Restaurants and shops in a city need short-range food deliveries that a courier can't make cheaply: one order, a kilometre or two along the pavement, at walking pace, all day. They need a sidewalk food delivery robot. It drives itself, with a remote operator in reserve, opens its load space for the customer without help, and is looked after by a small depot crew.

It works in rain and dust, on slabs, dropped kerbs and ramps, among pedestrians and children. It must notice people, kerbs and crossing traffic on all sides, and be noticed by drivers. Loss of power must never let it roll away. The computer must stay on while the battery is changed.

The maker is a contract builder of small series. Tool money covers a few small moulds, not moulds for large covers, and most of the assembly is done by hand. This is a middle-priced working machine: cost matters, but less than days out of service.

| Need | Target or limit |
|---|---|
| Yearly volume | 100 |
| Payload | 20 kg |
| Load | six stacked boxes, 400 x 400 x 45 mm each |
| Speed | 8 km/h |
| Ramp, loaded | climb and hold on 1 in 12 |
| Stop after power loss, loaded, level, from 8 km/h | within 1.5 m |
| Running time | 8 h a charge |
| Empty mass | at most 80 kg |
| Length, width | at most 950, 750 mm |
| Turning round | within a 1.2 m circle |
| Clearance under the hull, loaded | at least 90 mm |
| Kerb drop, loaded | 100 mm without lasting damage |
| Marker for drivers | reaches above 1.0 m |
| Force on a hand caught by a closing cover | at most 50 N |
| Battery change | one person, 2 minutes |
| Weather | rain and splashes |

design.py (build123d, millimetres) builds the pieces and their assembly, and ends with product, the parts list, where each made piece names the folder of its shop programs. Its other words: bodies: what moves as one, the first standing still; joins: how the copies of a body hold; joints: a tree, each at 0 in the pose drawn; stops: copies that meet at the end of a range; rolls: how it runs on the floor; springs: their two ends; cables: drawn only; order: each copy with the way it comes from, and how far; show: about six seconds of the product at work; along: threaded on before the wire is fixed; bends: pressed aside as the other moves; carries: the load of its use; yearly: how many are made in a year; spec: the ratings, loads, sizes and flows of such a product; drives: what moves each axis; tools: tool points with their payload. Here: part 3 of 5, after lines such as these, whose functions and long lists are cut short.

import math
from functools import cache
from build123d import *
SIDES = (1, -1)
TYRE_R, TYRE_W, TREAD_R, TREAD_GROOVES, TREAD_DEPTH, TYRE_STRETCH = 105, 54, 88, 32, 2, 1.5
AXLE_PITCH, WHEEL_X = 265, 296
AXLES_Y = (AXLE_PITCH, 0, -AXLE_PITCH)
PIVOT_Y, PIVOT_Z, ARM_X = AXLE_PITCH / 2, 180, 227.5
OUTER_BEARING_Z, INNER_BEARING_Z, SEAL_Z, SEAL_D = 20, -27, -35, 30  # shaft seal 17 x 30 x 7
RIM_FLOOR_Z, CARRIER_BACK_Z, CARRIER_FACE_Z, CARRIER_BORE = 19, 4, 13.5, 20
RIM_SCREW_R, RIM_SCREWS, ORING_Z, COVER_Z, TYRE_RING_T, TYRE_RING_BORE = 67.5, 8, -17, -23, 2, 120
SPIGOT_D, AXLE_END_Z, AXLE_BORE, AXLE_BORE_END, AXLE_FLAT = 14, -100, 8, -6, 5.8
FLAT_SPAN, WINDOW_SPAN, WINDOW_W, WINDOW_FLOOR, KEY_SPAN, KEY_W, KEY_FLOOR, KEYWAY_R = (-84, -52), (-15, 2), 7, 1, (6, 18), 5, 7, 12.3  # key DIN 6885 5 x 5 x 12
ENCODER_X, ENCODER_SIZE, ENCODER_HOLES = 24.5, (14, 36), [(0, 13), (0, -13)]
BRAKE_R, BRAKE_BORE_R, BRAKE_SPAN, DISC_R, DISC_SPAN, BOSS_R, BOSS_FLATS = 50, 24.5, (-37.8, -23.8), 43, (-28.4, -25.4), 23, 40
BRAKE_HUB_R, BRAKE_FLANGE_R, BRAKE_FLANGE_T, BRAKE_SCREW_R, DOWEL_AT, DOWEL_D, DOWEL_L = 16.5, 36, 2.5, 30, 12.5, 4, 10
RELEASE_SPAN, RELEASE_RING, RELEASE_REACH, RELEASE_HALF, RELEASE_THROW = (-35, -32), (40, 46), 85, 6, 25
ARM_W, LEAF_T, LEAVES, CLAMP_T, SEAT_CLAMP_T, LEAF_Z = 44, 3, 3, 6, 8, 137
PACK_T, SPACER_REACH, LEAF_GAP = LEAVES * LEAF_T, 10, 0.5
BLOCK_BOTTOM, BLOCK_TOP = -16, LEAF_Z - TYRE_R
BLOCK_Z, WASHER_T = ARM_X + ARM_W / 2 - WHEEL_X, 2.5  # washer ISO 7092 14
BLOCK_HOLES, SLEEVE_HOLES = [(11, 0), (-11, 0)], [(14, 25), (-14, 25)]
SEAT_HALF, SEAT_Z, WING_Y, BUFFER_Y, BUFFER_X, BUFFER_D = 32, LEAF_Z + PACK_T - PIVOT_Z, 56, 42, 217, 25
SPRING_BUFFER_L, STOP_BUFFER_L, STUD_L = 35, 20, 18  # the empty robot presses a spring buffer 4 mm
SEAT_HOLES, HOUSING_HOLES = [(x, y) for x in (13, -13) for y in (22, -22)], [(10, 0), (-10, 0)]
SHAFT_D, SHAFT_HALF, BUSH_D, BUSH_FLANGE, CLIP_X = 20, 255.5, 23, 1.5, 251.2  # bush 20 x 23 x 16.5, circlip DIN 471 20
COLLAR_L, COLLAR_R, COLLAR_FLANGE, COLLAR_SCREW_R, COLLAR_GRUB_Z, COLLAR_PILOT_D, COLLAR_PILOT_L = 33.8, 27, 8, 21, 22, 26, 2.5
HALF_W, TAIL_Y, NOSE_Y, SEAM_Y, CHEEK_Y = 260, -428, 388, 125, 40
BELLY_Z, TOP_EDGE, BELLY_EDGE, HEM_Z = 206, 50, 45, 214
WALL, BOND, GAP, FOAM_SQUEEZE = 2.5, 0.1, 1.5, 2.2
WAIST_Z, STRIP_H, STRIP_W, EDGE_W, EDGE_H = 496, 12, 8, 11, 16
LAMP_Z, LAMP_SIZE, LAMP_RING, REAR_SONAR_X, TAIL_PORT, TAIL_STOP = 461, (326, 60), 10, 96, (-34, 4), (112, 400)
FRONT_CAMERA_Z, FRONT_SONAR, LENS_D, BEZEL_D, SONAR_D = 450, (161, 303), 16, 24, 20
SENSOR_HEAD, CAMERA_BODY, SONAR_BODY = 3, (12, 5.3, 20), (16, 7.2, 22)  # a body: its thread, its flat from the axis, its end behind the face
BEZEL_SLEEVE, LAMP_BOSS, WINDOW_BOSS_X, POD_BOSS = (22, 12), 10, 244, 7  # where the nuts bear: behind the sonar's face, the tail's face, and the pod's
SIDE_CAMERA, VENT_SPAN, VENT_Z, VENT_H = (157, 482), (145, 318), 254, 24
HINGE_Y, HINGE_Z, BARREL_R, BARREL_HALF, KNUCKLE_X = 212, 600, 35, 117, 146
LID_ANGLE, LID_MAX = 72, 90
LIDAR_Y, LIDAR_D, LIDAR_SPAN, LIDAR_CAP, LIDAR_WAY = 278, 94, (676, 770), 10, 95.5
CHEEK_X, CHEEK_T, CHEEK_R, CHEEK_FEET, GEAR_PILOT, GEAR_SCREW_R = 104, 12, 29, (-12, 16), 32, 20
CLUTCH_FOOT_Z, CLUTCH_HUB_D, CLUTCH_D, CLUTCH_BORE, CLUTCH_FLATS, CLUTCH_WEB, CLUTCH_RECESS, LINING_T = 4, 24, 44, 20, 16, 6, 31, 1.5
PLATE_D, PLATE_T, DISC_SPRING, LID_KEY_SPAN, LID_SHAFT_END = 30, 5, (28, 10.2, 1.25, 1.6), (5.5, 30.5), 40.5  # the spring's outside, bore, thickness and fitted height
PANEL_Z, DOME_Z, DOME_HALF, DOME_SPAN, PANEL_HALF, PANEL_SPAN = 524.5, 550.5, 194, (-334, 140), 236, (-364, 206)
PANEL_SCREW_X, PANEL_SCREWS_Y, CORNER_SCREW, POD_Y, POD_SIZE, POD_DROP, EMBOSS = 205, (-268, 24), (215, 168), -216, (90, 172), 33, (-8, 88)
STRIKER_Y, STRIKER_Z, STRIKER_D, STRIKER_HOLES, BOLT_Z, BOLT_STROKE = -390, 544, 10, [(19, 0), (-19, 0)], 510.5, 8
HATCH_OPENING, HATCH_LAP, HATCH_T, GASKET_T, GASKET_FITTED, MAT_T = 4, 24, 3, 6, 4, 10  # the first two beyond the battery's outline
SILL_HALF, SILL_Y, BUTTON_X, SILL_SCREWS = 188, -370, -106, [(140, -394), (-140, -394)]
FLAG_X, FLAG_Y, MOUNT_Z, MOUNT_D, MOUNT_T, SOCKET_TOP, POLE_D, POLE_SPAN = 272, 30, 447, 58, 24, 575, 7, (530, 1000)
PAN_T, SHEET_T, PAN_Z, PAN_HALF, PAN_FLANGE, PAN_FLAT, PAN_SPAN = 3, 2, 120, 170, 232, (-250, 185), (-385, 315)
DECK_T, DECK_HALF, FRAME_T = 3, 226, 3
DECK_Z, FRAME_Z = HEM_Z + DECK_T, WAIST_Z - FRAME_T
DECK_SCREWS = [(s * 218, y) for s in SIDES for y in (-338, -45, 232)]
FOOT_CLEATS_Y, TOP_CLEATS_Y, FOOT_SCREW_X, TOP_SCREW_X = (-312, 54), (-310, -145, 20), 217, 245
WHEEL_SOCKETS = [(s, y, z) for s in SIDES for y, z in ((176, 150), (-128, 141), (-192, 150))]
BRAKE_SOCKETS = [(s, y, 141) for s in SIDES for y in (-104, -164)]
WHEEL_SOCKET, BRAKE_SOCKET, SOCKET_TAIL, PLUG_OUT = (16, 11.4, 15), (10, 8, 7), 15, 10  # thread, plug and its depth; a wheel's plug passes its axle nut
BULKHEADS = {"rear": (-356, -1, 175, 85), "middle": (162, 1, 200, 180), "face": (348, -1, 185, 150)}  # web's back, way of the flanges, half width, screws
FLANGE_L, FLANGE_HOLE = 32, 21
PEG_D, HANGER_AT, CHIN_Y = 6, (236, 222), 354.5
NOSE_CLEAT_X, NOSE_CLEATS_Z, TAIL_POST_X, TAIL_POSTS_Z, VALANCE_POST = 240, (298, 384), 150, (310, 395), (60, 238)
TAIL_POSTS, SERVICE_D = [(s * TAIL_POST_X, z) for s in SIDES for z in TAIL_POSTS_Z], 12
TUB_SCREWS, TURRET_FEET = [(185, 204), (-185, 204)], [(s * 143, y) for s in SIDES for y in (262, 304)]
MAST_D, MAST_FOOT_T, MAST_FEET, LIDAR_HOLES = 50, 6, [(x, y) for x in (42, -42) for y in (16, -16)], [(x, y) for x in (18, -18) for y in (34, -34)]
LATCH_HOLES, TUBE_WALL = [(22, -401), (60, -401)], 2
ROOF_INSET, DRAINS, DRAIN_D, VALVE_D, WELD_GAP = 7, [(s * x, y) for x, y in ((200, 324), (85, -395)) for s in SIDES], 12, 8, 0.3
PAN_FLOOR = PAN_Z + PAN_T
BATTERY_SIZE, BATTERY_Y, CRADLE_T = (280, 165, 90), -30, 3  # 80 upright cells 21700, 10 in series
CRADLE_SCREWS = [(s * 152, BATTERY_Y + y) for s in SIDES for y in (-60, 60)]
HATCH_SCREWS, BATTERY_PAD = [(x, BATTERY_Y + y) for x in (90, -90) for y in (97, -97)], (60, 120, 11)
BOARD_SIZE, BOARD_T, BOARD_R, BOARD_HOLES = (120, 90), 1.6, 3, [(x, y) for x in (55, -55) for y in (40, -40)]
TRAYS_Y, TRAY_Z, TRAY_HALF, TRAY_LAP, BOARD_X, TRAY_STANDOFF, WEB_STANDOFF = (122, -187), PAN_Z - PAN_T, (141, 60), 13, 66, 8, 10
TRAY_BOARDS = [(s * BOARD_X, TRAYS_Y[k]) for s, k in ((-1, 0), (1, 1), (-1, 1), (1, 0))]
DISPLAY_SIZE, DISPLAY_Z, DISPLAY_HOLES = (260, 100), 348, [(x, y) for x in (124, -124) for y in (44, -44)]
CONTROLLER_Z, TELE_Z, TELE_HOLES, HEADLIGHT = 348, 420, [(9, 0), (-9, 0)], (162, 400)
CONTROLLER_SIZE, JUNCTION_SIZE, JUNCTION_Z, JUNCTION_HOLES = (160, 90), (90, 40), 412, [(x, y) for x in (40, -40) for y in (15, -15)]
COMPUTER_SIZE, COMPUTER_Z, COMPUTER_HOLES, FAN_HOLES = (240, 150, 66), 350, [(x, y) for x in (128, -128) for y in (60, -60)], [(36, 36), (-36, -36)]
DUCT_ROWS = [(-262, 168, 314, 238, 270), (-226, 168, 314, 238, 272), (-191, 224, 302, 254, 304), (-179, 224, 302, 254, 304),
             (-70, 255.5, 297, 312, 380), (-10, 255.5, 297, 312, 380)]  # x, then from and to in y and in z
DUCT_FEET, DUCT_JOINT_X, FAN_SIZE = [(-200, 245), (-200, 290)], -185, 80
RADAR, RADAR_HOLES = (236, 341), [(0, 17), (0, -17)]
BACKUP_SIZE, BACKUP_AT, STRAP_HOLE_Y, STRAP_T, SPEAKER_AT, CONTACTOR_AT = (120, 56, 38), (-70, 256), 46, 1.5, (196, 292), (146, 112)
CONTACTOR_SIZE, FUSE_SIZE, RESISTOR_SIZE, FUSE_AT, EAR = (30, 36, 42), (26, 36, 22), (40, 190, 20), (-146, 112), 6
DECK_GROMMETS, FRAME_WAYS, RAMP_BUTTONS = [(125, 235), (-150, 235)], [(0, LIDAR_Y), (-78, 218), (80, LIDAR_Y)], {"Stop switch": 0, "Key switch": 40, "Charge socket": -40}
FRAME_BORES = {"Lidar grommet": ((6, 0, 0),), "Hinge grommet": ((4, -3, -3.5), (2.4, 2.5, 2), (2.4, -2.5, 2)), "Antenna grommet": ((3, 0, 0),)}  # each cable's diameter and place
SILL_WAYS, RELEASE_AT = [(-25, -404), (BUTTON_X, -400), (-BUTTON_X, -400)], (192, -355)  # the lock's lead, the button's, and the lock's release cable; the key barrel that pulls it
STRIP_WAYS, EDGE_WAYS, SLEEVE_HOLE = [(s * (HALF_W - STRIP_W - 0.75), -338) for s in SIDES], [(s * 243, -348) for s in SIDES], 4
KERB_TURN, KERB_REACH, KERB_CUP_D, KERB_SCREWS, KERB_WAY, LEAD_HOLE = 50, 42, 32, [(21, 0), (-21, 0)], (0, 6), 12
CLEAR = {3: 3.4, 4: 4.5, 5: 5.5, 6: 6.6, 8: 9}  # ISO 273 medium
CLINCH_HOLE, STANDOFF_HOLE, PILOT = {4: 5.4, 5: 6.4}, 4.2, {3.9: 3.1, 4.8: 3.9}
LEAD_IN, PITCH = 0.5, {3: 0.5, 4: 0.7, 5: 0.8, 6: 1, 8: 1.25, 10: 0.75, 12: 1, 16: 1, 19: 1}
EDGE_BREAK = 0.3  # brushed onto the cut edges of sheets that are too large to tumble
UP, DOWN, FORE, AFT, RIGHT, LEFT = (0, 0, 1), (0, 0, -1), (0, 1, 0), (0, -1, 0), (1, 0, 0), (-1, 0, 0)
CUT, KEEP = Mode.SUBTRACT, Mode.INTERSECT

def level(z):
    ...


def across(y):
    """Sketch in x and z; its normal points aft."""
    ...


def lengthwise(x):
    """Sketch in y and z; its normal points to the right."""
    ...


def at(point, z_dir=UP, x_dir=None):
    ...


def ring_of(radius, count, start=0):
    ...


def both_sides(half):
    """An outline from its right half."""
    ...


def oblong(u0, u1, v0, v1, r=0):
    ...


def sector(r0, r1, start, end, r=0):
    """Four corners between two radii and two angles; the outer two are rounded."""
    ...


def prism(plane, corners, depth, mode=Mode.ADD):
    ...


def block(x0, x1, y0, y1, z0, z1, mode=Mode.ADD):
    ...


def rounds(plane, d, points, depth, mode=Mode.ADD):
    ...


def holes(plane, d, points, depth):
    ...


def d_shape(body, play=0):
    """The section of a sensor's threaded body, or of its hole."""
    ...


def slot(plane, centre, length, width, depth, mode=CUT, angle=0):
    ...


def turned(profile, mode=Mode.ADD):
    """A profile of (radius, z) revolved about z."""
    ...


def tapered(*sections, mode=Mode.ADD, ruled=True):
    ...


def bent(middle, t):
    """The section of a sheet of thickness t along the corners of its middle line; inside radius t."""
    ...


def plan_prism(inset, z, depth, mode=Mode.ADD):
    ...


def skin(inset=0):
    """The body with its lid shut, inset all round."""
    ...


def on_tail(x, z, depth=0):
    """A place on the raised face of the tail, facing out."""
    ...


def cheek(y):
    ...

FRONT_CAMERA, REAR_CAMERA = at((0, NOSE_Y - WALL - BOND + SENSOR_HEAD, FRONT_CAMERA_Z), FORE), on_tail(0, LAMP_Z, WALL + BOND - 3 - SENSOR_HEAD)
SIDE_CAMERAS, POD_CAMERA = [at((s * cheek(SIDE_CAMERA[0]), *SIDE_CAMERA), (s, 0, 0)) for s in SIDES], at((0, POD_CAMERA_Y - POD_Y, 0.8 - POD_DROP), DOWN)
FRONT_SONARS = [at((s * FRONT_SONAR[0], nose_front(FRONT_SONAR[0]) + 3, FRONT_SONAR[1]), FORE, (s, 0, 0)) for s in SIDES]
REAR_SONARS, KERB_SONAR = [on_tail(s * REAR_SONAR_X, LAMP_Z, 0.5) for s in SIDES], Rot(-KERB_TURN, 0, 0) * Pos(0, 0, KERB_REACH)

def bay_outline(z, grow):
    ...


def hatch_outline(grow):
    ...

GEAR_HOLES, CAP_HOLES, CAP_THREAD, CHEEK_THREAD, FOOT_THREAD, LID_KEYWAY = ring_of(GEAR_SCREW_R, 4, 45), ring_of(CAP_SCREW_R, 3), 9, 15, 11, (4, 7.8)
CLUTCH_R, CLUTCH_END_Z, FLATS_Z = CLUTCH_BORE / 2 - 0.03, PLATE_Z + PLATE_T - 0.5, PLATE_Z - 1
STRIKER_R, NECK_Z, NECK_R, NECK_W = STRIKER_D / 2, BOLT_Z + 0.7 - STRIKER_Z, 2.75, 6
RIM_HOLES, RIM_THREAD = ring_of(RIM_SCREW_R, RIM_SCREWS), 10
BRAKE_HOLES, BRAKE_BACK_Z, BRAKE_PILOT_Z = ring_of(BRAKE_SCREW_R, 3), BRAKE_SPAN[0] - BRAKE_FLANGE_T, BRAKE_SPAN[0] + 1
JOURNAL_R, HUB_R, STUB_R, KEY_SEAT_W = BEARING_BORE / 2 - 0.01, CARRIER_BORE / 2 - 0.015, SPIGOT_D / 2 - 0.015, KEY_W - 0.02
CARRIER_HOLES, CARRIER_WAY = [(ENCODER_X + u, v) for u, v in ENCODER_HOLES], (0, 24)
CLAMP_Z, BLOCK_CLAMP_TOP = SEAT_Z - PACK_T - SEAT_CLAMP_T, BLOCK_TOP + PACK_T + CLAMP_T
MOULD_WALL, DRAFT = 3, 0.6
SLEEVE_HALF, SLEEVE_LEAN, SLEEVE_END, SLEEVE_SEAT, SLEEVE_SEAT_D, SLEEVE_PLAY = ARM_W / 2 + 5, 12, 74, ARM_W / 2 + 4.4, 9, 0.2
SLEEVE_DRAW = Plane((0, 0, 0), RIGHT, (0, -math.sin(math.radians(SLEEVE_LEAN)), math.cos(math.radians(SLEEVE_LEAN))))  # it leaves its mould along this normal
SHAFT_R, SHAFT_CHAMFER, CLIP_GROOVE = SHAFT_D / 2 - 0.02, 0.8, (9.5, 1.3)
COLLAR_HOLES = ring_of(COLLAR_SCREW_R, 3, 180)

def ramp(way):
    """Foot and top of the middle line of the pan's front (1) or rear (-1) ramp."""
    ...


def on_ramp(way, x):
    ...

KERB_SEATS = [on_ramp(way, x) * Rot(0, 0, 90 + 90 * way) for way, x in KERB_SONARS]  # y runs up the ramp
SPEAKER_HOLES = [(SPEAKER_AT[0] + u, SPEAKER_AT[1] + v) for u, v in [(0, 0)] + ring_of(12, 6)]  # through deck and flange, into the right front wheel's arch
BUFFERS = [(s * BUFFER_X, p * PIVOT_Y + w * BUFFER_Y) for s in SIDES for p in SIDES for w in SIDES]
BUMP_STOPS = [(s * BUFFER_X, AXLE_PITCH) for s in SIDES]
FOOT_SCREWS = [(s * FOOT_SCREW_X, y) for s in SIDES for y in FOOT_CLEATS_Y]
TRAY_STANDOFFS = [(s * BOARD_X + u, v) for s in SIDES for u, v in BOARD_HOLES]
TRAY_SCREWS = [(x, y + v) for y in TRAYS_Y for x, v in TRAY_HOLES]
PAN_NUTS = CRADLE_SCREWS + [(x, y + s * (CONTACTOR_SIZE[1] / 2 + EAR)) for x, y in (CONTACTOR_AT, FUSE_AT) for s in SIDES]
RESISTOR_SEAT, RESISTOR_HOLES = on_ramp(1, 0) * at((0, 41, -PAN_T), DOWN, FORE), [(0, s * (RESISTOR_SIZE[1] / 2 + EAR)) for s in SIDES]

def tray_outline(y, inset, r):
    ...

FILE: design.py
@cache
def make_pan(brushed=True):
    """Watertight: the ramps are welded to the walls, the welds fill the bends' reliefs, and the deck is bedded on it in sealant."""
    wall, floor, top = PAN_HALF - PAN_T / 2, PAN_Z + PAN_T / 2, HEM_Z - PAN_T / 2
    (y0, y1), (end0, end1), inner, seam = PAN_FLAT, PAN_SPAN, PAN_HALF - 2 * PAN_T, PAN_HALF - PAN_T - WELD_GAP
    with BuildPart() as ramps:
        prism(lengthwise(-seam), bent([*ramp(-1)[::-1], *ramp(1)], PAN_T), 2 * seam)
        for way in SIDES:
            foot = math.dist(*ramp(way)) / 2 - 11
            for s in SIDES:
                prism(Plane(on_ramp(way, 0)).offset(1), oblong(*sorted((s * inner, s * PAN_HALF)), *sorted((way * foot, way * 400))), -300, CUT)
    with BuildPart() as part:
        prism(across(end1), bent([(-PAN_FLANGE, top), (-wall, top), (-wall, floor), (wall, floor), (wall, top), (PAN_FLANGE, top)], PAN_T), end1 - end0)
        prism(lengthwise(-300), both_ends(y0, y1, end0, end1), 600, KEEP)
        prism(level(PAN_Z), both_sides([(200, end0), (PAN_FLANGE, end0 + 40), (PAN_FLANGE, end1 - 25), (210, end1)]), 200, KEEP)
        add(ramps.part)
        for s in SIDES:
            side = lengthwise(s * PAN_HALF)
            holes(side, COLLAR_PILOT_D, [(p * PIVOT_Y, PIVOT_Z) for p in SIDES], -s * PAN_T)
            holes(side, CLEAR[5], [(p * PIVOT_Y + v, PIVOT_Z + u) for p in SIDES for u, v in COLLAR_HOLES], -s * PAN_T)
            for (thread, *_), spots in ((WHEEL_SOCKET, WHEEL_SOCKETS), (BRAKE_SOCKET, BRAKE_SOCKETS)):
                holes(side, thread + 0.2, [(y, z) for side_of, y, z in spots if side_of == s], -s * PAN_T)
        holes(level(HEM_Z), CLEAR[6], BUFFERS + BUMP_STOPS, -PAN_T)
        holes(level(HEM_Z), CLINCH_HOLE[5], DECK_SCREWS, -PAN_T)
        holes(level(HEM_Z), CLEAR[4], FOOT_SCREWS + DUCT_FEET, -PAN_T)
        holes(level(HEM_Z), 7, SPEAKER_HOLES, -PAN_T)
        holes(level(HEM_Z), 19.2, [RELEASE_AT], -PAN_T)
        holes(level(PAN_Z), CLINCH_HOLE[4], PAN_NUTS + TRAY_SCREWS, PAN_T)
        for y in TRAYS_Y:
            prism(level(PAN_Z), tray_outline(y, TRAY_LAP, 4), PAN_T, CUT)
        for holder in KERB_SEATS:
            holes(Plane(holder), LEAD_HOLE, [KERB_WAY], -PAN_T)
            holes(Plane(holder), CLEAR[4], KERB_SCREWS, -PAN_T)
        holes(Plane(on_ramp(-1, 0)), 19.2, [(x, 0) for x in RAMP_BUTTONS.values()], -PAN_T)
        holes(Plane(RESISTOR_SEAT), CLINCH_HOLE[4], RESISTOR_HOLES, -PAN_T)
        if brushed:
            runs = [e for e in part.edges().filter_by(GeomType.LINE) if e.length > 5 * PAN_T]
            flanges = [e for e in runs if abs(e.center().X) > PAN_HALF + 2 * PAN_T]
            slopes = [e for e in runs if inner < abs(e.center().X) < PAN_HALF + PAN_T and not Axis(e).is_parallel(Axis.Y)]
            lips = [e for e in runs if Axis(e).is_parallel(Axis.X) and abs(e.center().X) < 0.1 and e.center().Z > HEM_Z - 2 * PAN_T]
            floors = part.faces().filter_by(Plane.XY).sort_by(SortBy.AREA)[-2:]
            openings = [e for side in floors for wire in side.inner_wires().sort_by(SortBy.LENGTH)[-len(TRAYS_Y):] for e in wire.edges()]
            chamfer(flanges + slopes + lips + openings, EDGE_BREAK)
    return part.part


def both_ends(y0, y1, end0, end1):
    """The pan's walls from the side: clear of the ramps' bends below, full length at the flanges."""
    low, high = PAN_Z + 2 * PAN_T + WELD_GAP, HEM_Z - 2 * PAN_T - 1
    return [(y0 + 2, PAN_Z), (y1 - 2, PAN_Z), (y1 - 2, low), (y1 + 12, low), (end1, high), (end1, HEM_Z), (end0, HEM_Z), (end0, high), (y0 - 12, low), (y0 + 2, low)]


def flange_screws(name):
    y, way, _, x = BULKHEADS[name]
    return [(s * x, y + way * FLANGE_HOLE) for s in SIDES]


def foot_screws(name):
    return [(s * min(abs(x), 140), y) for s, (x, y) in zip(SIDES, flange_screws(name))]


STRAP_SCREWS = [(BACKUP_AT[0], BACKUP_AT[1] + s * STRAP_HOLE_Y) for s in SIDES]


@cache
def make_deck(brushed=True):
    face = level(HEM_Z)
    with BuildPart() as part:
        plan_prism(27, HEM_Z, DECK_T)
        block(-DECK_HALF, DECK_HALF, -500, 500, HEM_Z, DECK_Z, KEEP)
        prism(face, hatch_outline(3), DECK_T, CUT)
        holes(face, CLEAR[6], BUFFERS + BUMP_STOPS, DECK_T)
        holes(face, CLEAR[5], DECK_SCREWS + [p for name in BULKHEADS for p in foot_screws(name)], DECK_T)
        holes(face, CLEAR[4], FOOT_SCREWS + DUCT_FEET + [(0, CHIN_Y)], DECK_T)
        holes(face, CLINCH_HOLE[5], HATCH_SCREWS, DECK_T)
        holes(face, DRAIN_D + 1.5, DRAINS[:2], DECK_T)
        for x, y in DRAINS[2:]:
            slot(face, (x, y - 5), DRAIN_D + 11.5, DRAIN_D + 1.5, DECK_T, angle=90)
        holes(face, CLINCH_HOLE[4], STRAP_SCREWS, DECK_T)
        holes(face, 20, DECK_GROMMETS, DECK_T)
        holes(face, 7, SPEAKER_HOLES, DECK_T)
        holes(face, 19.2, [RELEASE_AT], DECK_T)
        if brushed:
            sides = part.faces().filter_by(Plane.XY)
            chamfer([e for side in sides for wire in side.wires().sort_by(SortBy.LENGTH)[-2:] for e in wire.edges()], EDGE_BREAK)
    return part.part


def bulkhead(name, width):
    y, way, half, _ = BULKHEADS[name]
    web, tip, low, high = y + way * SHEET_T / 2, y + way * FLANGE_L, DECK_Z + SHEET_T / 2, FRAME_Z - SHEET_T / 2
    prism(lengthwise(-width), bent([(tip, low), (web, low), (web, high), (tip, high)], SHEET_T), 2 * width)
    holes(level(DECK_Z), CLINCH_HOLE[5], foot_screws(name), SHEET_T)
    holes(level(FRAME_Z), CLINCH_HOLE[5], flange_screws(name), -SHEET_T)
    return across(y), -way * SHEET_T


TAIL_SCREWS = TAIL_POSTS + [(s * VALANCE_POST[0], VALANCE_POST[1]) for s in SIDES]
JUNCTION_STANDOFFS = [(x, JUNCTION_Z + z) for x, z in JUNCTION_HOLES]


@cache
def make_rear_bulkhead():
    with BuildPart() as part:
        web, t = bulkhead("rear", BULKHEADS["rear"][2])
        holes(web, CLEAR[4], TAIL_SCREWS, t)
        holes(web, STANDOFF_HOLE, JUNCTION_STANDOFFS, t)
        for s in SIDES:
            prism(web, oblong(*sorted((s * 15, s * 125)), 270, 380, 20), t, CUT)
    return part.part


NOSE_PEGS, HANGER_SCREWS = [(s * NOSE_CLEAT_X, z) for s in SIDES for z in NOSE_CLEATS_Z], both_sides([HANGER_AT])
RADAR_SCREWS = [(s * RADAR[0], RADAR[1] + v) for s in SIDES for _, v in RADAR_HOLES]
COMPUTER_SCREWS = [(x, COMPUTER_Z + z) for x, z in COMPUTER_HOLES]


@cache
def make_middle_bulkhead():
    half = BULKHEADS["middle"][2]
    with BuildPart() as part:
        web, t = bulkhead("middle", half)
        for s in SIDES:
            prism(web, [(s * half, 262), (s * 250, 284, 4), (s * 250, 398, 4), (s * half, 398)], t)
            prism(web, oblong(*sorted((s * 142, s * 185)), 270, 450, 15), t, CUT)
        holes(web, CLINCH_HOLE[4], COMPUTER_SCREWS, t)
        holes(web, PEG_D + 0.4, NOSE_PEGS, t)
        holes(web, CLEAR[3], RADAR_SCREWS, t)
    return part.part


DISPLAY_STANDOFFS = [(x, DISPLAY_Z + z) for x, z in DISPLAY_HOLES]
CONTROLLER_STANDOFFS = [(x, CONTROLLER_Z + z) for x, z in BOARD_HOLES]
FACE_SCREWS = [(x, TELE_Z) for x, _ in TELE_HOLES] + [(s * HEADLIGHT[0] + x, HEADLIGHT[1]) for s in SIDES for x, _ in TELE_HOLES]


@cache
def make_face_bulkhead():
    with BuildPart() as part:
        web, t = bulkhead("face", BULKHEADS["face"][2])
        holes(web, STANDOFF_HOLE, DISPLAY_STANDOFFS + CONTROLLER_STANDOFFS, t)
        holes(web, CLEAR[3], FACE_SCREWS, t)
        holes(web, SERVICE_D, COMPUTER_SCREWS, t)  # with nose and duct off, a driver reaches the computer's screws, and it comes out to the side
        holes(web, 8, [(0, TELE_Z)] + [(s * HEADLIGHT[0], HEADLIGHT[1]) for s in SIDES], t)
        holes(web, 24, [(0, FRONT_CAMERA_Z), (95, DISPLAY_Z)] + [(s * FRONT_SONAR[0], FRONT_SONAR[1]) for s in SIDES], t)
    return part.part


CHEEK_SCREWS = [(s * (CHEEK_X + CHEEK_T / 2), HINGE_Y + y) for s in SIDES for y in CHEEK_FEET]

MAST_SCREWS = [(x, LIDAR_Y + y) for x, y in MAST_FEET]
TOP_SCREWS = [(s * TOP_SCREW_X, y) for s in SIDES for y in TOP_CLEATS_Y]
FRAME_NUTS = MAST_SCREWS + TURRET_FEET + TUB_SCREWS + LATCH_HOLES


@cache
def make_top_frame():
    """Also the roof of the electronics: rain that passes the seams round lid and turret gathers on it, and leaves by two hoses at each end.
    Foam dams it at nose and tail, every lead passes it in a seal, and the light strips and the tub's rim are bedded on it in non-setting sealant."""
    face = level(FRAME_Z)
    with BuildPart() as part:
        plan_prism(WALL + 1, FRAME_Z, FRAME_T)
        block(-300, 300, -500, SEAM_Y - 3, FRAME_Z, WAIST_Z, KEEP)
        plan_prism(ROOF_INSET, FRAME_Z, FRAME_T)
        prism(face, bay_outline(WAIST_Z, WALL + 2)[1], FRAME_T, CUT)
        holes(face, CLEAR[5], [p for name in BULKHEADS for p in flange_screws(name)], FRAME_T)
        holes(face, CLEAR[6], CHEEK_SCREWS, FRAME_T)
        holes(face, CLEAR[4], TOP_SCREWS + HANGER_SCREWS, FRAME_T)
        holes(face, CLINCH_HOLE[4], FRAME_NUTS, FRAME_T)
        holes(face, 10, SILL_SCREWS, FRAME_T)
        holes(face, LEAD_HOLE, SILL_WAYS, FRAME_T)
        holes(face, 20, FRAME_WAYS, FRAME_T)
        holes(face, SLEEVE_HOLE, STRIP_WAYS + EDGE_WAYS, FRAME_T)
        holes(face, DRAIN_D, DRAINS, FRAME_T)
    return part.part


def air_way(rows, inset, mode=Mode.ADD):
    tapered(*[(lengthwise(x), oblong(y0 + inset, y1 - inset, z0 + inset, z1 - inset, 6 - inset)) for x, y0, y1, z0, z1 in rows], mode=mode)


DUCT_JOINT = (DUCT_JOINT_X, *DUCT_ROWS[3][1:])


@cache
def make_air_scoop():
    """Stands on the deck just inside the left vent, and ends in a socket for the duct."""
    with BuildPart() as part:
        air_way(DUCT_ROWS[:3], 0)
        air_way(DUCT_ROWS[2:4], -2)
        rounds(level(DECK_Z), 11, DUCT_FEET, 40)
        air_way(DUCT_ROWS[:4], WALL, CUT)
        air_way([DUCT_JOINT, DUCT_ROWS[3]], -2 * BOND, CUT)
        add(skin(WALL + 3.2), mode=KEEP)
        holes(level(DECK_Z), PILOT[3.9], DUCT_FEET, 14)
    return part.part


@cache
def make_air_duct():
    """From the scoop to the fan, whose frame its two lips hold. It rises, so that spray runs back out."""
    _, mouth, back, *_ = DUCT_ROWS[-1]
    rows = [DUCT_JOINT, *DUCT_ROWS[3:]]
    with BuildPart() as part:
        air_way(rows, 0)
        rounds(across(back + 1), FAN_SIZE + 4, [(0, COMPUTER_Z)], back + 1.3 - mouth)
        for s in SIDES:
            block(-12, 12, mouth - 10, mouth + 6, COMPUTER_Z + s * (FAN_SIZE / 2 + 0.3), COMPUTER_Z + s * (FAN_SIZE / 2 + 3))
        air_way(rows, WALL, CUT)
        holes(across(back - 1.5), FAN_SIZE - 2, [(0, COMPUTER_Z)], back - mouth)
        add(skin(WALL + 3.2), mode=KEEP)
        holes(level(DECK_Z), PILOT[3.9], DUCT_FEET, 14)
    return part.part


@cache
def make_battery_cradle():
    z = PAN_FLOOR + CRADLE_T
    with BuildPart() as part:
        prism(level(PAN_FLOOR), hatch_outline(3.5), 50)
        rounds(level(PAN_FLOOR), 20, CRADLE_SCREWS, CRADLE_T)
        prism(level(z), hatch_outline(0.5), 50, CUT)
        chamfer(part.faces().sort_by(Axis.Z)[-1].inner_wires()[0].edges(), 1.5)
        prism(level(PAN_FLOOR), oblong(-115, 85, BATTERY_Y - 58, BATTERY_Y + 58, 15), CRADLE_T, CUT)
        holes(level(PAN_FLOOR), CLEAR[4], CRADLE_SCREWS, CRADLE_T)
        slot(across(BATTERY_Y + 70), (SOCKET_AT[0], z + 10), 24, 12, -30)
    return part.part


SOCKET_AT = (115, BATTERY_Y + 62)


@cache
def make_backup_strap():
    half, top, t = BACKUP_SIZE[1] / 2 + 3, BACKUP_SIZE[2] + STRAP_T / 2, STRAP_T
    with BuildPart() as part:
        prism(lengthwise(-15), bent(both_sides([(STRAP_HOLE_Y + 8, t / 2), (half, t / 2), (half, top)]), t), 30)
        holes(level(0), CLEAR[4], [(0, s * STRAP_HOLE_Y) for s in SIDES], t)
    return part.part


PLUGS = {"Motor driver": {"supply": (0, 37), "bus in": (-41, -39), "bus out": (-25, -39), "resistor": (43, 38), "motor A": (-52, 16), "motor B": (52, 16), "sensors A": (-54, -6), "sensors B": (54, -6),
                          "brake A": (-55, -29), "brake B": (55, -29)},
         "Power board": {"battery": (38, -37), "backup": (-38, -37), "charger": (18, -38), "fuse": (42, -23), "drives": (52, 16), "return": (36, 16), "coil": (36, 4), "computer": (15, 37), "controller": (-6, 37),
                         "stop": (-23, 38), "key": (-54, -8)},
         "Body controller": {"supply": (0, -37), "bus": (-20, -39), "lid motor": (-30, 37), "tail": (52, 11), "lid": (-52, 10), "face": (52, -18), "link": (25, 37), "speaker": (-53, -11),
                             "headlight 1": (72, 24), "headlight 2": (-72, 24), "sonar 1": (72, -30), "sonar 2": (-63, -30), **{f"sonar {k + 5}": (-73, 10 * k - 36) for k in range(5)}},
         "Junction board": {"trunk": (1, -10), "flag": (26, -10), "edge 1": (17, -10), "edge 2": (-26, -10), "strip 1": (27, 8), "strip 2": (-31, 8), "sonar 3": (17, 8), "sonar 4": (-22, 8), "lock": (5.5, 8), "lamp": (-5, 8), "button": (-13, 8)},
         "Display board": {"feed": (-95, 0)}}
STUD_HOLE_D, FUSE_PEG_D = 4.3, 2.4  # M4 screw terminal and ATO fuse holder


def board(size, points, d=3.2):
    prism(level(0), oblong(-size[0] / 2, size[0] / 2, -size[1] / 2, size[1] / 2, BOARD_R), BOARD_T)
    holes(level(0), d, points, BOARD_T)


@cache
def make_motor_driver():
    with BuildPart() as part:
        board(BOARD_SIZE, BOARD_HOLES)
    return part.part


@cache
def make_power_board():
    with BuildPart() as part:
        board(BOARD_SIZE, BOARD_HOLES)
        holes(level(0), STUD_HOLE_D, [PLUGS["Power board"][stud] for stud in ("drives", "return")], BOARD_T)
        holes(level(0), FUSE_PEG_D, [PLUGS["Power board"]["fuse"]], BOARD_T)
    return part.part


@cache
def make_body_controller():
    with BuildPart() as part:
        board(CONTROLLER_SIZE, BOARD_HOLES)
    return part.part


@cache
def make_junction_board():
    with BuildPart() as part:
        board(JUNCTION_SIZE, JUNCTION_HOLES)
    return part.part


@cache
def make_display_board():
    with BuildPart() as part:
        board(DISPLAY_SIZE, DISPLAY_HOLES)
    return part.part


@cache
def make_encoder_board():
    with BuildPart() as part:
        board(ENCODER_SIZE, ENCODER_HOLES)
    return part.part


# ---------------------------------------------------------------- bought parts

HEADS = {"ISO4762": {5: (8.5, 5), 6: (10, 6), 8: (13, 8)}, "ISO7380": {3: (5.7, 1.65), 4: (7.6, 2.2), 5: (9.5, 2.75)}, "TAPPING": {3.9: (7.4, 3.2), 4.8: (9.1, 3.9)}}


@cache
def make_screw(name):
    """A screw by its standard name."""
    kind, size = name.split()
    d, length = (float(v) for v in size.lstrip("M").split("x"))
    tip = [(0, -length), (0.4 * d, -length), (d / 2, 0.1 * d - length)]
    with BuildPart() as part:
        if kind == "ISO4026":
            top = 0
            turned(tip + [(d / 2, 0), (0, 0)])
        elif kind == "ISO10642":
            top = 0
            turned(tip + [(d / 2, -0.62 * d), (1.12 * d, 0), (0, 0)])
        else:
            across_head, top = HEADS[kind][d]
            r = across_head / 2
            crown = [(r, 0.9 * top), (0.9 * r, top)] if kind == "ISO4762" else [(r, 0.2 * top), (0.8 * r, 0.65 * top), (0.5 * r, top)]
            turned(tip + [(d / 2, 0), (r, 0), *crown, (0, top)])
        prism(level(top), ring_of(d * (0.47 if kind == "ISO4762" else 0.3), 6), -0.4 * d, CUT)
    return part.part


@cache
def make_ring(bore, outside, z0, z1):
    """Bearing rings, spacers, standoffs and magnets."""
    with BuildPart() as part:
        turned(oblong(bore / 2, outside / 2, z0, z1))
    return part.part


@cache
def make_nut(d, flats, height):
    with BuildPart() as part:
        prism(level(0), ring_of(flats / math.sqrt(3), 6), height)
        holes(level(0), d, [(0, 0)], height)
    return part.part


@cache
def make_buffer_nut():
    with BuildPart() as part:
        add(make_nut(6, 10, 5.2))
        turned([(3, 5.2), (4.7, 5.2), (4, 7), (3, 7)])
    return part.part


@cache
def make_clinch_nut(d):
    shank, body = CLINCH_HOLE[d] / 2, {4: 7.9, 5: 8.7}[d] / 2
    with BuildPart() as part:
        turned([(d / 2, -0.9), (shank, -0.9), (shank, 0), (body, 0), (body, 2), (d / 2, 2)])
    return part.part


@cache
def make_bush(bore, outside, length, flange, t):
    with BuildPart() as part:
        turned([(bore / 2, t), (flange / 2, t), (flange / 2, 0), (outside / 2, 0), (outside / 2, t - length), (bore / 2, t - length)])
    return part.part


@cache
def make_circlip():
    with BuildPart() as part:
        rounds(level(0), 23.4, [(0.7, 0)], 1.2)
        rounds(level(0), 4.4, [(-11.4, 3.4), (-11.4, -3.4)], 1.2)
        holes(level(0), 19, [(0, 0)], 1.2)
        holes(level(0), 2, [(-11.6, 3.6), (-11.6, -3.6)], 1.2)
        block(-16, 0, -1.4, 1.4, 0, 1.2, CUT)
    return part.part


@cache
def make_shaft_seal():
    lip, r = JOURNAL_R, SEAL_D / 2
    with BuildPart() as part:
        turned([(lip + 1, 0), (r, 0), (r, 7), (r - 1.5, 7), (r - 1.5, 1.5), (lip + 2, 1.5), (lip + 2, 6), (lip, 5), (lip + 1, 3)])
    return part.part


@cache
def make_o_ring(middle_r, cord):
    with BuildPart() as part:
        Torus(middle_r, cord / 2)
    return part.part


@cache
def make_key(width, length):
    with BuildPart() as part:
        slot(level(0), (0, 0), length, width, width, Mode.ADD)
    return part.part


@cache
def make_buffer(height):
    with BuildPart() as part:
        turned([(0, STUD_L), (3, STUD_L), (3, 0), (BUFFER_D / 2, 0), (BUFFER_D / 2, -height), (0, -height)])
    return part.part


@cache
def make_grommet(hole, bore, t):
    with BuildPart() as part:
        r = hole / 2
        turned([(bore / 2, -2.5), (r - 0.8, -2.5), (r + 0.6, -0.4), (r + 0.6, 0), (r, 0), (r, t), (r + 2.5, t), (r + 2.5, t + 2, 0.8), (bore / 2, t + 2)])
    return part.part


@cache
def make_sealing_grommet(bores):
    with BuildPart() as part:
        add(make_grommet(20, 0, FRAME_T))
        for d, x, y in bores:
            holes(level(-3), d, [(x, y)], 10)
    return part.part


@cache
def make_drain(hole, bore, t, length):
    """A rubber hose, valve or blind plug with a low head on z = 0, and a barb under a sheet of thickness t."""
    with BuildPart() as part:
        r = hole / 2
        turned([(bore / 2, 0.8), (r + 2, 0.8), (r + 2.5, 0), (r, 0), (r, -t), (r + 0.6, -t), (r + 0.6, -t - 0.4), (r - 0.5, -t - 2.5), (r - 0.5, -length), (bore / 2, -length)])
    return part.part


@cache
def make_socket(thread, plug_d, depth):
    with BuildPart() as part:
        turned([(0, -SOCKET_TAIL), (thread / 2, -SOCKET_TAIL), (thread / 2, 0), (thread / 2 + 2, 0), (thread / 2 + 2, 3), (plug_d / 2, 3), (plug_d / 2, 3 - depth), (0, 3 - depth)])
    return part.part


@cache
def make_plug(d, depth):
    with BuildPart() as part:
        turned([(0, 3 - depth), (d / 2 - LEAD_IN, 3 - depth), (d / 2, 3 + LEAD_IN - depth), (d / 2, PLUG_OUT - 3), (d / 4, PLUG_OUT), (0, PLUG_OUT)])
    return part.part


@cache
def make_brake():
    low, high = RELEASE_SPAN[0] - 0.05, RELEASE_SPAN[1] + 0.05
    with BuildPart() as part:
        turned(oblong(BRAKE_BORE_R, BRAKE_R, *BRAKE_SPAN))
        turned(oblong(BRAKE_BORE_R, DISC_R + 0.5, DISC_SPAN[0] - 0.1, DISC_SPAN[1] + 0.1), CUT)
        turned(oblong(RELEASE_RING[0] - 0.05, RELEASE_RING[1] + 0.05, low, high))
        prism(level(low), sector(RELEASE_RING[1] - 1, RELEASE_REACH, -RELEASE_HALF, RELEASE_HALF + RELEASE_THROW), high - low, CUT)
        holes(level(BRAKE_SPAN[0]), 3, BRAKE_HOLES, 7)
    return part.part


@cache
def make_brake_lever():
    with BuildPart() as part:
        turned(oblong(*RELEASE_RING, *RELEASE_SPAN))
        prism(level(RELEASE_SPAN[0]), sector(RELEASE_RING[1] - 1, RELEASE_REACH, -RELEASE_HALF, RELEASE_HALF, 6), RELEASE_SPAN[1] - RELEASE_SPAN[0])
    return part.part


@cache
def make_brake_disc():
    with BuildPart() as part:
        turned(oblong(0, DISC_R, *DISC_SPAN))
        prism(level(DISC_SPAN[0]), oblong(*[s * BOSS_FLATS / 2 for s in (-1, 1, -1, 1)], 8), DISC_SPAN[1] - DISC_SPAN[0], CUT)
    return part.part


@cache
def make_dowel():
    with BuildPart() as part:
        rounds(level(0), DOWEL_D, [(0, 0)], DOWEL_L)
        chamfer(part.edges().filter_by(GeomType.CIRCLE), 0.4)
    return part.part


@cache
def make_disc_spring():
    outside, bore, t, height = DISC_SPRING
    with BuildPart() as part:
        turned([(outside / 2, 0), (outside / 2, t), (bore / 2, height), (bore / 2, height - t)])
    return part.part


@cache
def make_hatch_screw():
    with BuildPart() as part:
        turned([(0, -16), (2, -16), (2.5, -15.5), (2.5, 0), (11, 0), (11, 3, 1), (0, 3)])
        turned(oblong(7.5, 8.5, 1.2, 3), CUT)
    return part.part


@cache
def make_gear_motor():
    """Its face at z = 0."""
    with BuildPart() as part:
        turned([(0, -183), (19, -183), (19, -165), (21, -165), (21, -80), (26, -80), (26, 0), (GEAR_PILOT / 2 - 0.02, 0), (GEAR_PILOT / 2 - 0.02, 3), (7.53, 3), (7.53, -20), (0, -20)])
        holes(level(0), 5, GEAR_HOLES, -10)
    return part.part


@cache
def make_gear_shaft():
    with BuildPart() as part:
        turned([(0, -19.9), (7.49, -19.9), (7.49, CLUTCH_FOOT_Z), (5.99, CLUTCH_FOOT_Z), (5.99, CLUTCH_END_Z - 1), (5, CLUTCH_END_Z - 0.5), (5, LID_SHAFT_END), (0, LID_SHAFT_END)])
        slot(across(8), (0, sum(LID_KEY_SPAN) / 2), LID_KEY_SPAN[1] - LID_KEY_SPAN[0], 3.98, 4.5, angle=90)
    return part.part


@cache
def make_lidar():
    height = LIDAR_SPAN[1] - LIDAR_SPAN[0] - LIDAR_CAP
    with BuildPart() as part:
        rounds(level(0), LIDAR_D, [(0, 0)], height)
        holes(level(0), 4, LIDAR_HOLES, 8)
    return part.part


@cache
def make_lidar_cap():
    with BuildPart() as part:
        turned([(0, 0), (LIDAR_D / 2, 0), (LIDAR_D / 2, LIDAR_CAP, 1.5), (0, LIDAR_CAP)])
    return part.part


def sensor_body(body):
    extrude(level(-SENSOR_HEAD) * d_shape(body), amount=body[2] - SENSOR_HEAD, dir=DOWN)
    turned([(body[0] / 2 - LEAD_IN, -body[2]), (body[0] / 2 + 1, -body[2]), (body[0] / 2 + 1, 1 + LEAD_IN - body[2])], CUT)


@cache
def make_camera():
    with BuildPart() as part:
        r = LENS_D / 2
        turned([(0, -SENSOR_HEAD), (r, -SENSOR_HEAD), (r, 0), (r - 2, 0), (r - 2, -0.6), (r - 3, -0.6), (3.5, 0.8), (1.5, 1.4), (0, 1.4)])
        sensor_body(CAMERA_BODY)
    return part.part


@cache
def make_sonar():
    with BuildPart() as part:
        r = SONAR_D / 2
        turned([(0, -SENSOR_HEAD), (r, -SENSOR_HEAD), (r, 0, 1), (r - 2.5, 0), (r - 2.5, -0.8), (0, -0.8)])
        sensor_body(SONAR_BODY)
    return part.part


@cache
def make_module(barrel_d):
    """The telephoto camera or a headlight: a square back with two threads, and a barrel."""
    with BuildPart() as part:
        prism(level(0), oblong(-13, 13, -13, 13, 3), 10)
        rounds(level(10), barrel_d, [(0, 0)], 12)
        holes(level(0), 3, TELE_HOLES, 6)
    return part.part


@cache
def make_case(length, width, height, r=1):
    with BuildPart() as part:
        prism(level(0), oblong(-length / 2, length / 2, -width / 2, width / 2, r), height)
    return part.part


@cache
def make_radar():
    with BuildPart() as part:
        add(make_case(18, 50, 56))
        holes(level(0), 3, RADAR_HOLES, 6)
    return part.part


@cache
def make_computer():
    length, width, height = COMPUTER_SIZE
    with BuildPart() as part:
        add(make_case(*COMPUTER_SIZE, 4))
        add(make_case(2 * COMPUTER_HOLES[0][0] + 16, width, 3, 4))
        with Locations((0, 0, height)):
            with GridLocations(12, 0, 19, 1):
                Box(6, width, 36, mode=CUT)
        for x, y in FAN_HOLES:
            block(x - 5, x + 5, y - 5, y + 5, height - 18, height)
        holes(level(0), CLEAR[4], COMPUTER_HOLES, 3)
        holes(level(height), 4, FAN_HOLES, -8)
    return part.part


@cache
def make_fan():
    with BuildPart() as part:
        add(make_case(FAN_SIZE, FAN_SIZE, 25, 4))
        turned(oblong(16, 38, 0, 25), CUT)
        with PolarLocations(27, 4):
            Box(24, 4, 3, align=(Align.CENTER, Align.CENTER, Align.MIN))
        holes(level(0), CLEAR[4], FAN_HOLES, 25)
    return part.part


@cache
def make_battery():
    with BuildPart() as part:
        prism(level(0), hatch_outline(0), BATTERY_SIZE[2])
        prism(level(0), oblong(SOCKET_AT[0] - 20, SOCKET_AT[0] + 30, SOCKET_AT[1] - 12, SOCKET_AT[1] + 30), 20, CUT)
        for s in SIDES:
            slot(level(BATTERY_SIZE[2]), (0, BATTERY_Y + s * 22), 110, 26, -12)
    return part.part


@cache
def make_eared_case(width, length, height):
    """The contactor, the main fuse or the brake resistor."""
    with BuildPart() as part:
        add(make_case(width, length, height, 2))
        add(make_case(14, length + 2 * EAR + 10, 3, 3))
        holes(level(0), CLEAR[4], [(0, s * (length / 2 + EAR)) for s in SIDES], 3)
    return part.part


@cache
def make_speaker():
    with BuildPart() as part:
        turned([(21, 0), (25, 0), (25, 3), (16, 11), (16, 20), (0, 20), (0, 6), (8, 6), (21, 2)])
    return part.part


@cache
def make_button(d, head):
    with BuildPart() as part:
        turned([(0, -30), (d / 2, -30), (d / 2, 0), (head / 2, 0), (head / 2 - 1, 1.8), (d / 2 - 2, 1.8), (d / 2 - 2, 1.2), (0, 1.2)])
    return part.part


def make_stop_switch():
    """One in the rear ramp for the crew, and one under the tail light for anyone on the street."""
    with BuildPart() as part:
        add(make_button(19, 24))
        turned([(0, 0), (6, 0), (6, 9), (16, 9), (16, 17, 5), (0, 17)])
    return part.part


BOLT_SPAN = (NECK_R + 0.15, NECK_R + 32)


@cache
def make_lock():
    """Its mouth centres the striker. The lid's motor takes the seal's push off the bolt before it is drawn.
    Without power, a key under the right rear corner draws the bolt by a Bowden cable, and a hand lifts the lid against its clutch."""
    with BuildPart() as part:
        mouth, top = STRIKER_R + 0.3, BOLT_Z + 12
        block(-12, 70, STRIKER_Y - 6, STRIKER_Y + 7, WAIST_Z, top)
        block(12, 70, STRIKER_Y - 16, STRIKER_Y, WAIST_Z, WAIST_Z + 2)
        prism(across(STRIKER_Y + 7), both_sides([(mouth, WAIST_Z + 3), (mouth, top - 5), (mouth + 3, top)]), 13, CUT)
        block(mouth, BOLT_SPAN[1] + BOLT_STROKE, STRIKER_Y - 4.1, STRIKER_Y + 4.1, BOLT_Z - 2.1, BOLT_Z + 2.1, CUT)
        holes(level(WAIST_Z), CLEAR[4], LATCH_HOLES, 2)
    return part.part


@cache
def make_lock_bolt():
    tip, end = BOLT_SPAN
    with BuildPart() as part:
        prism(across(STRIKER_Y + 4), [(tip, BOLT_Z - 2), (end, BOLT_Z - 2), (end, BOLT_Z + 2), (tip + 2.6, BOLT_Z + 2), (tip, BOLT_Z - 1)], 8)
    return part.part


# ---------------------------------------------------------------- where the copies stand

HERE = Location()
WHEEL_SPOTS = [(s, y) for s in SIDES for y in AXLES_Y]
ROCKER_SPOTS = [(s, p) for s in SIDES for p in SIDES]
WHEELS = [at((s * WHEEL_X, y, TYRE_R), (s, 0, 0), UP) for s, y in WHEEL_SPOTS]
BLOCKS = [Location((s * ARM_X, y, TYRE_R), (0, 0, 90 - 90 * s)) for s, y in WHEEL_SPOTS]
BRAKED = [k for k, (_, y) in enumerate(WHEEL_SPOTS) if y < PIVOT_Y]
BRAKES = [WHEELS[k] for k in BRAKED]
LEAF_ROOTS = [Location((s * ARM_X, y - way * PIVOT_Y, LEAF_Z), (0, 0, 90 - 90 * way)) for s, y in WHEEL_SPOTS for way in [-1 if y < 0 else 1]]
LAYERS = [Pos(0, 0, k * LEAF_T) for k in range(LEAVES)]
WHEEL_PORTS, BRAKE_PORTS = ([at((s * PAN_HALF, y, z), (s, 0, 0)) for s, y, z in spots] for spots in (WHEEL_SOCKETS, BRAKE_SOCKETS))
ROCKERS = [Location((s * ARM_X, p * PIVOT_Y, PIVOT_Z), (0, 0, 90 - 90 * s)) for s, p in ROCKER_SPOTS]
COLLARS = [at((s * PAN_HALF, p * PIVOT_Y, PIVOT_Z), (s, 0, 0), UP) for s, p in ROCKER_SPOTS]
HINGE = Pos(0, HINGE_Y, HINGE_Z)
LID = HINGE * Rot(-LID_ANGLE, 0, 0) * HINGE.inverse()
HINGE_FACES = [at((s * CHEEK_X, HINGE_Y, HINGE_Z), (s, 0, 0)) for s in SIDES]
CLUTCH = LID * HINGE_FACES[0]
FLIP = [HERE, Rot(0, 180, 0)]
TRAYS, TRAY_SEATS = [Pos(0, y, TRAY_Z) for y in TRAYS_Y], [Pos(x, y, TRAY_Z + TRAY_STANDOFF) for x, y in TRAY_BOARDS]
REAR_WEB, MIDDLE_WEB, FACE_WEB = (BULKHEADS[name][0] for name in ("rear", "middle", "face"))
DISPLAY_SEAT = at((0, FACE_WEB - SHEET_T + WEB_STANDOFF, DISPLAY_Z), FORE, LEFT)
CONTROLLER_SEAT = at((0, FACE_WEB - WEB_STANDOFF, CONTROLLER_Z), AFT)
JUNCTION_SEAT = at((0, REAR_WEB - WEB_STANDOFF, JUNCTION_Z), AFT)
COMPUTER_SEAT = at((0, MIDDLE_WEB + SHEET_T, COMPUTER_Z), FORE, LEFT)
MOUNT_SEAT = at((HALF_W, FLAG_Y, MOUNT_Z), RIGHT)
POD_SEAT = LID * Pos(0, POD_Y, DOME_Z)
POD_FACE_Z = DOME_Z - POD_DROP + 0.8
HATCH_Z = DECK_Z + WALL + GASKET_FITTED


def each(frames, *places):
    return [frame * place for frame in frames for place in places]


def on_level(points, z, way=UP):
    return [at((x, y, z), way) for x, y in points]


def on_web(points, y, way):
    return [at((x, y, z), way) for x, z in points]


def behind(face, depth):
    return face * at((0, 0, -depth), DOWN)


def place(point, frame):
    return tuple(round(v, 2) for v in (frame * Pos(point)).position)


PLACES = {
    "Tyre": WHEELS, "Rim": WHEELS, "Motor cover": WHEELS, "Axle": WHEELS, "Stator carrier": WHEELS, "Stator": WHEELS, "Rotor": WHEELS,
    "Bearing inner ring": each(WHEELS, Pos(0, 0, OUTER_BEARING_Z), Pos(0, 0, INNER_BEARING_Z)),
    "Bearing outer ring": each(WHEELS, Pos(0, 0, OUTER_BEARING_Z), Pos(0, 0, INNER_BEARING_Z)),
    "Shaft seal": each(WHEELS, Pos(0, 0, SEAL_Z)),
    "Cover O-ring": each(WHEELS, Pos(0, 0, ORING_Z)),
    "Carrier key": each(WHEELS, at((-KEY_FLOOR, 0, sum(KEY_SPAN) / 2), LEFT, UP)),
    "Encoder ring": each(WHEELS, Pos(0, 0, RIM_FLOOR_Z)),
    "Encoder board": each(WHEELS, Pos(ENCODER_X, 0, CARRIER_FACE_Z)),
    "Encoder screw": each(WHEELS, *on_level(CARRIER_HOLES, CARRIER_FACE_Z + BOARD_T)),
    "Rim screw": each(WHEELS, *on_level(RIM_HOLES[::2], COVER_Z, DOWN)),
    "Tyre ring": each(WHEELS, Pos(0, 0, COVER_Z - TYRE_RING_T)),
    "Ring screw": each(WHEELS, *on_level(RIM_HOLES[1::2], COVER_Z - TYRE_RING_T, DOWN)),
    "Brake": BRAKES, "Brake disc": BRAKES, "Brake lever": BRAKES, "Brake flange": BRAKES,
    "Brake screw": each(BRAKES, *on_level(BRAKE_HOLES, BRAKE_BACK_Z, DOWN)),
    "Brake dowel": each(BRAKES, Pos(0, -DOWEL_AT, BLOCK_Z - DOWEL_L / 2)),
    "Axle seal": each(WHEELS, Pos(0, 0, AXLE_END_Z)),
    "Lead sleeve": each(WHEELS, Pos(*CARRIER_WAY, CARRIER_BACK_Z)),
    "Axle washer": each(WHEELS[::3], Pos(0, 0, BLOCK_Z)),
    "Axle nut": each(WHEELS, at((0, 0, BLOCK_Z - ARM_W), DOWN)),
    "Axle block": BLOCKS,
    "Axle set screw": each(BLOCKS, *on_level(BLOCK_HOLES, -AXLE_FLAT - 10, DOWN)),
    "Block spacer": each(LEAF_ROOTS, Pos(0, PIVOT_Y, LEAF_T)),
    "Block clamp": each(BLOCKS, Pos(0, 0, BLOCK_TOP + PACK_T)),
    "Block screw": each(BLOCKS, *on_level(BLOCK_HOLES, BLOCK_CLAMP_TOP)),
    "Sleeve": [Location((s * (ARM_X + SLEEVE_PLAY), y, TYRE_R), (0, 0, 0 if y < 0 else 180)) * SLEEVE_DRAW.location for s, y in WHEEL_SPOTS],
    "Sleeve screw": each(BLOCKS, *[at((SLEEVE_PLAY - SLEEVE_SEAT, y, z), LEFT) for y, z in SLEEVE_HOLES]),
    "Leaf": LEAF_ROOTS, "Helper leaf": each(LEAF_ROOTS, *LAYERS[1:]),
    "Packing": each([Location((s * ARM_X, PIVOT_Y, LEAF_Z), (0, 0, 180)) for s in SIDES], *LAYERS),
    "Rocker": ROCKERS, "Housing": ROCKERS,
    "Seat clamp": each(ROCKERS, Pos(0, 0, CLAMP_Z)),
    "Seat screw": each(ROCKERS, *on_level(SEAT_HOLES, CLAMP_Z, DOWN)),
    "Housing screw": each(ROCKERS, *on_level(HOUSING_HOLES, CLAMP_Z - MOULD_WALL, DOWN)),
    "Pivot bush": each(ROCKERS, *[at((s * ARM_W / 2, 0, 0), (s, 0, 0)) for s in SIDES]),
    "Pivot shaft": [at((0, p * PIVOT_Y, PIVOT_Z), RIGHT) for p in SIDES],
    "Pivot collar": COLLARS,
    "Collar screw": each(COLLARS, *on_level(COLLAR_HOLES, -PAN_T, DOWN)),
    "Collar set screw": each(COLLARS, at((-SHAFT_R - 6, 0, COLLAR_GRUB_Z), LEFT)),
    "Circlip": [at((s * (CLIP_X + 0.05), p * PIVOT_Y, PIVOT_Z), (s, 0, 0), UP) for s, p in ROCKER_SPOTS],
    "Spring buffer": on_level([p for p in BUFFERS if p[1] > PIVOT_Y], HEM_Z - PAN_T),
    "Stop buffer": on_level([p for p in BUFFERS if p[1] < PIVOT_Y], HEM_Z - PAN_T),
    "Bump stop": on_level(BUMP_STOPS, HEM_Z - PAN_T),
    "Buffer nut": on_level(BUFFERS + BUMP_STOPS, DECK_Z),

    "Pan": [HERE], "Deck": [HERE], "Rear bulkhead": [HERE], "Middle bulkhead": [HERE], "Face bulkhead": [HERE], "Top frame": [HERE],
    "Pan nut M5": on_level(DECK_SCREWS, HEM_Z - PAN_T, DOWN),

    "Pan nut M4": on_level(PAN_NUTS, PAN_Z, DOWN), "Tray nut": on_level(TRAY_SCREWS, PAN_FLOOR),
    "Board tray": TRAYS, "Tray standoff": each(TRAYS, *on_level(TRAY_STANDOFFS, 0)), "Tray screw": on_level(TRAY_SCREWS, TRAY_Z, DOWN),
    "Drain valve": each(TRAYS, Pos(0, 0, PAN_T)),
    "Wheel socket": WHEEL_PORTS, "Wheel plug": WHEEL_PORTS, "Wheel socket nut": each(WHEEL_PORTS, at((0, 0, -PAN_T), DOWN)),
    "Brake socket": BRAKE_PORTS, "Brake plug": BRAKE_PORTS, "Brake socket nut": each(BRAKE_PORTS, at((0, 0, -PAN_T), DOWN)),
    "Deck screw": on_level(DECK_SCREWS, DECK_Z),
    "Deck nut": on_level(STRAP_SCREWS, HEM_Z, DOWN), "Hatch nut": on_level(HATCH_SCREWS, HEM_Z, DOWN),
    "Deck grommet": on_level(DECK_GROMMETS, HEM_Z),
    "Bulkhead nut": [p for name in BULKHEADS for p in on_level(foot_screws(name), DECK_Z + SHEET_T) + on_level(flange_screws(name), FRAME_Z - SHEET_T, DOWN)],
    "Bulkhead screw": [p for name in BULKHEADS for p in on_level(foot_screws(name), HEM_Z, DOWN)],
    "Frame screw": [p for name in BULKHEADS for p in on_level(flange_screws(name), WAIST_Z)],
    "Frame nut": on_level(FRAME_NUTS, FRAME_Z, DOWN), "Sill grommet": on_level(SILL_WAYS, FRAME_Z), **{name: on_level([way], FRAME_Z) for name, way in zip(FRAME_BORES, FRAME_WAYS)},
    "Roof seal": [Pos(0, 0, WAIST_Z)], "Tail seal": [Pos(0, 0, WAIST_Z)], "Tub seal": [Pos(0, 0, WAIST_Z)], "Drain hose": on_level(DRAINS, WAIST_Z), "Strip sleeve": on_level(STRIP_WAYS + EDGE_WAYS, WAIST_Z, DOWN),
    "Junction standoff": on_web(JUNCTION_STANDOFFS, REAR_WEB, AFT),
    "Web standoff": on_web(DISPLAY_STANDOFFS, FACE_WEB - SHEET_T, FORE) + on_web(CONTROLLER_STANDOFFS, FACE_WEB, AFT),

    "Motor driver": TRAY_SEATS[:3], "Power board": TRAY_SEATS[3:], "Display board": [DISPLAY_SEAT], "Body controller": [CONTROLLER_SEAT],
    "Cooling pad": [Pos(x, y, PAN_Z) for x, y in TRAY_BOARDS[:3]],
    "Tray board screw": each(TRAY_SEATS, *on_level(BOARD_HOLES, BOARD_T)),
    "Display screw": each([DISPLAY_SEAT], *on_level(DISPLAY_HOLES, BOARD_T)),
    "Controller screw": each([CONTROLLER_SEAT], *on_level(BOARD_HOLES, BOARD_T)),
    "Junction board": [JUNCTION_SEAT], "Junction screw": each([JUNCTION_SEAT], *on_level(JUNCTION_HOLES, BOARD_T)),
    "Battery cradle": [HERE], "Battery": [Pos(0, 0, PAN_FLOOR + CRADLE_T)], "Battery socket": [Pos(SOCKET_AT[0], SOCKET_AT[1] + 4, PAN_FLOOR + CRADLE_T)],
    "Contactor": [Pos(*CONTACTOR_AT, PAN_FLOOR)], "Main fuse": [Pos(*FUSE_AT, PAN_FLOOR)],
    "Brake resistor": [RESISTOR_SEAT], "Resistor nut": each([RESISTOR_SEAT], *on_level(RESISTOR_HOLES, -PAN_T, DOWN)), "Resistor screw": each([RESISTOR_SEAT], *on_level(RESISTOR_HOLES, 3)),
    "Floor screw": on_level(PAN_NUTS, PAN_FLOOR + CRADLE_T),
    "Backup battery": [Pos(*BACKUP_AT, DECK_Z)], "Backup strap": [Pos(*BACKUP_AT, DECK_Z)],
    "Strap screw": on_level(STRAP_SCREWS, DECK_Z + STRAP_T),
    "Speaker": [Pos(*SPEAKER_AT, DECK_Z)],
    "Computer": [COMPUTER_SEAT], "Fan": [COMPUTER_SEAT * Pos(0, 0, COMPUTER_SIZE[2])],
    "Computer screw": on_web(COMPUTER_SCREWS, MIDDLE_WEB + SHEET_T + 3, FORE), "Computer nut": on_web(COMPUTER_SCREWS, MIDDLE_WEB, AFT),
    "Air scoop": [HERE], "Air duct": [HERE], "Duct screw": on_level(DUCT_FEET, HEM_Z - PAN_T, DOWN),
    "Fan screw": each([COMPUTER_SEAT], *on_level(FAN_HOLES, COMPUTER_SIZE[2] + 25)),
    "Radar": on_web([(s * RADAR[0], RADAR[1]) for s in SIDES], MIDDLE_WEB + SHEET_T, FORE),
    "Radar screw": on_web(RADAR_SCREWS, MIDDLE_WEB, AFT),
    "Telephoto camera": on_web([(0, TELE_Z)], FACE_WEB, FORE),
    "Headlight": on_web([(s * HEADLIGHT[0], HEADLIGHT[1]) for s in SIDES], FACE_WEB, FORE),
    "Module screw": on_web(FACE_SCREWS, FACE_WEB - SHEET_T, AFT),
    "Camera": [FRONT_CAMERA, REAR_CAMERA, *SIDE_CAMERAS, POD_SEAT * POD_CAMERA],
    "Camera nut": [behind(FRONT_CAMERA, SENSOR_HEAD + WALL), behind(on_tail(0, LAMP_Z), LAMP_BOSS), *[behind(face, cheek(SIDE_CAMERA[0]) - WINDOW_BOSS_X) for face in SIDE_CAMERAS], behind(POD_SEAT * POD_CAMERA, POD_BOSS)],
    "Sonar": FRONT_SONARS + REAR_SONARS + each(KERB_SEATS, KERB_SONAR),
    "Sonar nut": [behind(face, BEZEL_SLEEVE[1]) for face in FRONT_SONARS] + [behind(on_tail(s * REAR_SONAR_X, LAMP_Z), LAMP_BOSS) for s in SIDES] + each(KERB_SEATS, behind(KERB_SONAR, SENSOR_HEAD + MOULD_WALL)),
    "Sonar holder": KERB_SEATS, "Holder screw": each(KERB_SEATS, *on_level(KERB_SCREWS, -PAN_T, DOWN)), "Sonar grommet": each(KERB_SEATS, at((*KERB_WAY, 0), DOWN)),
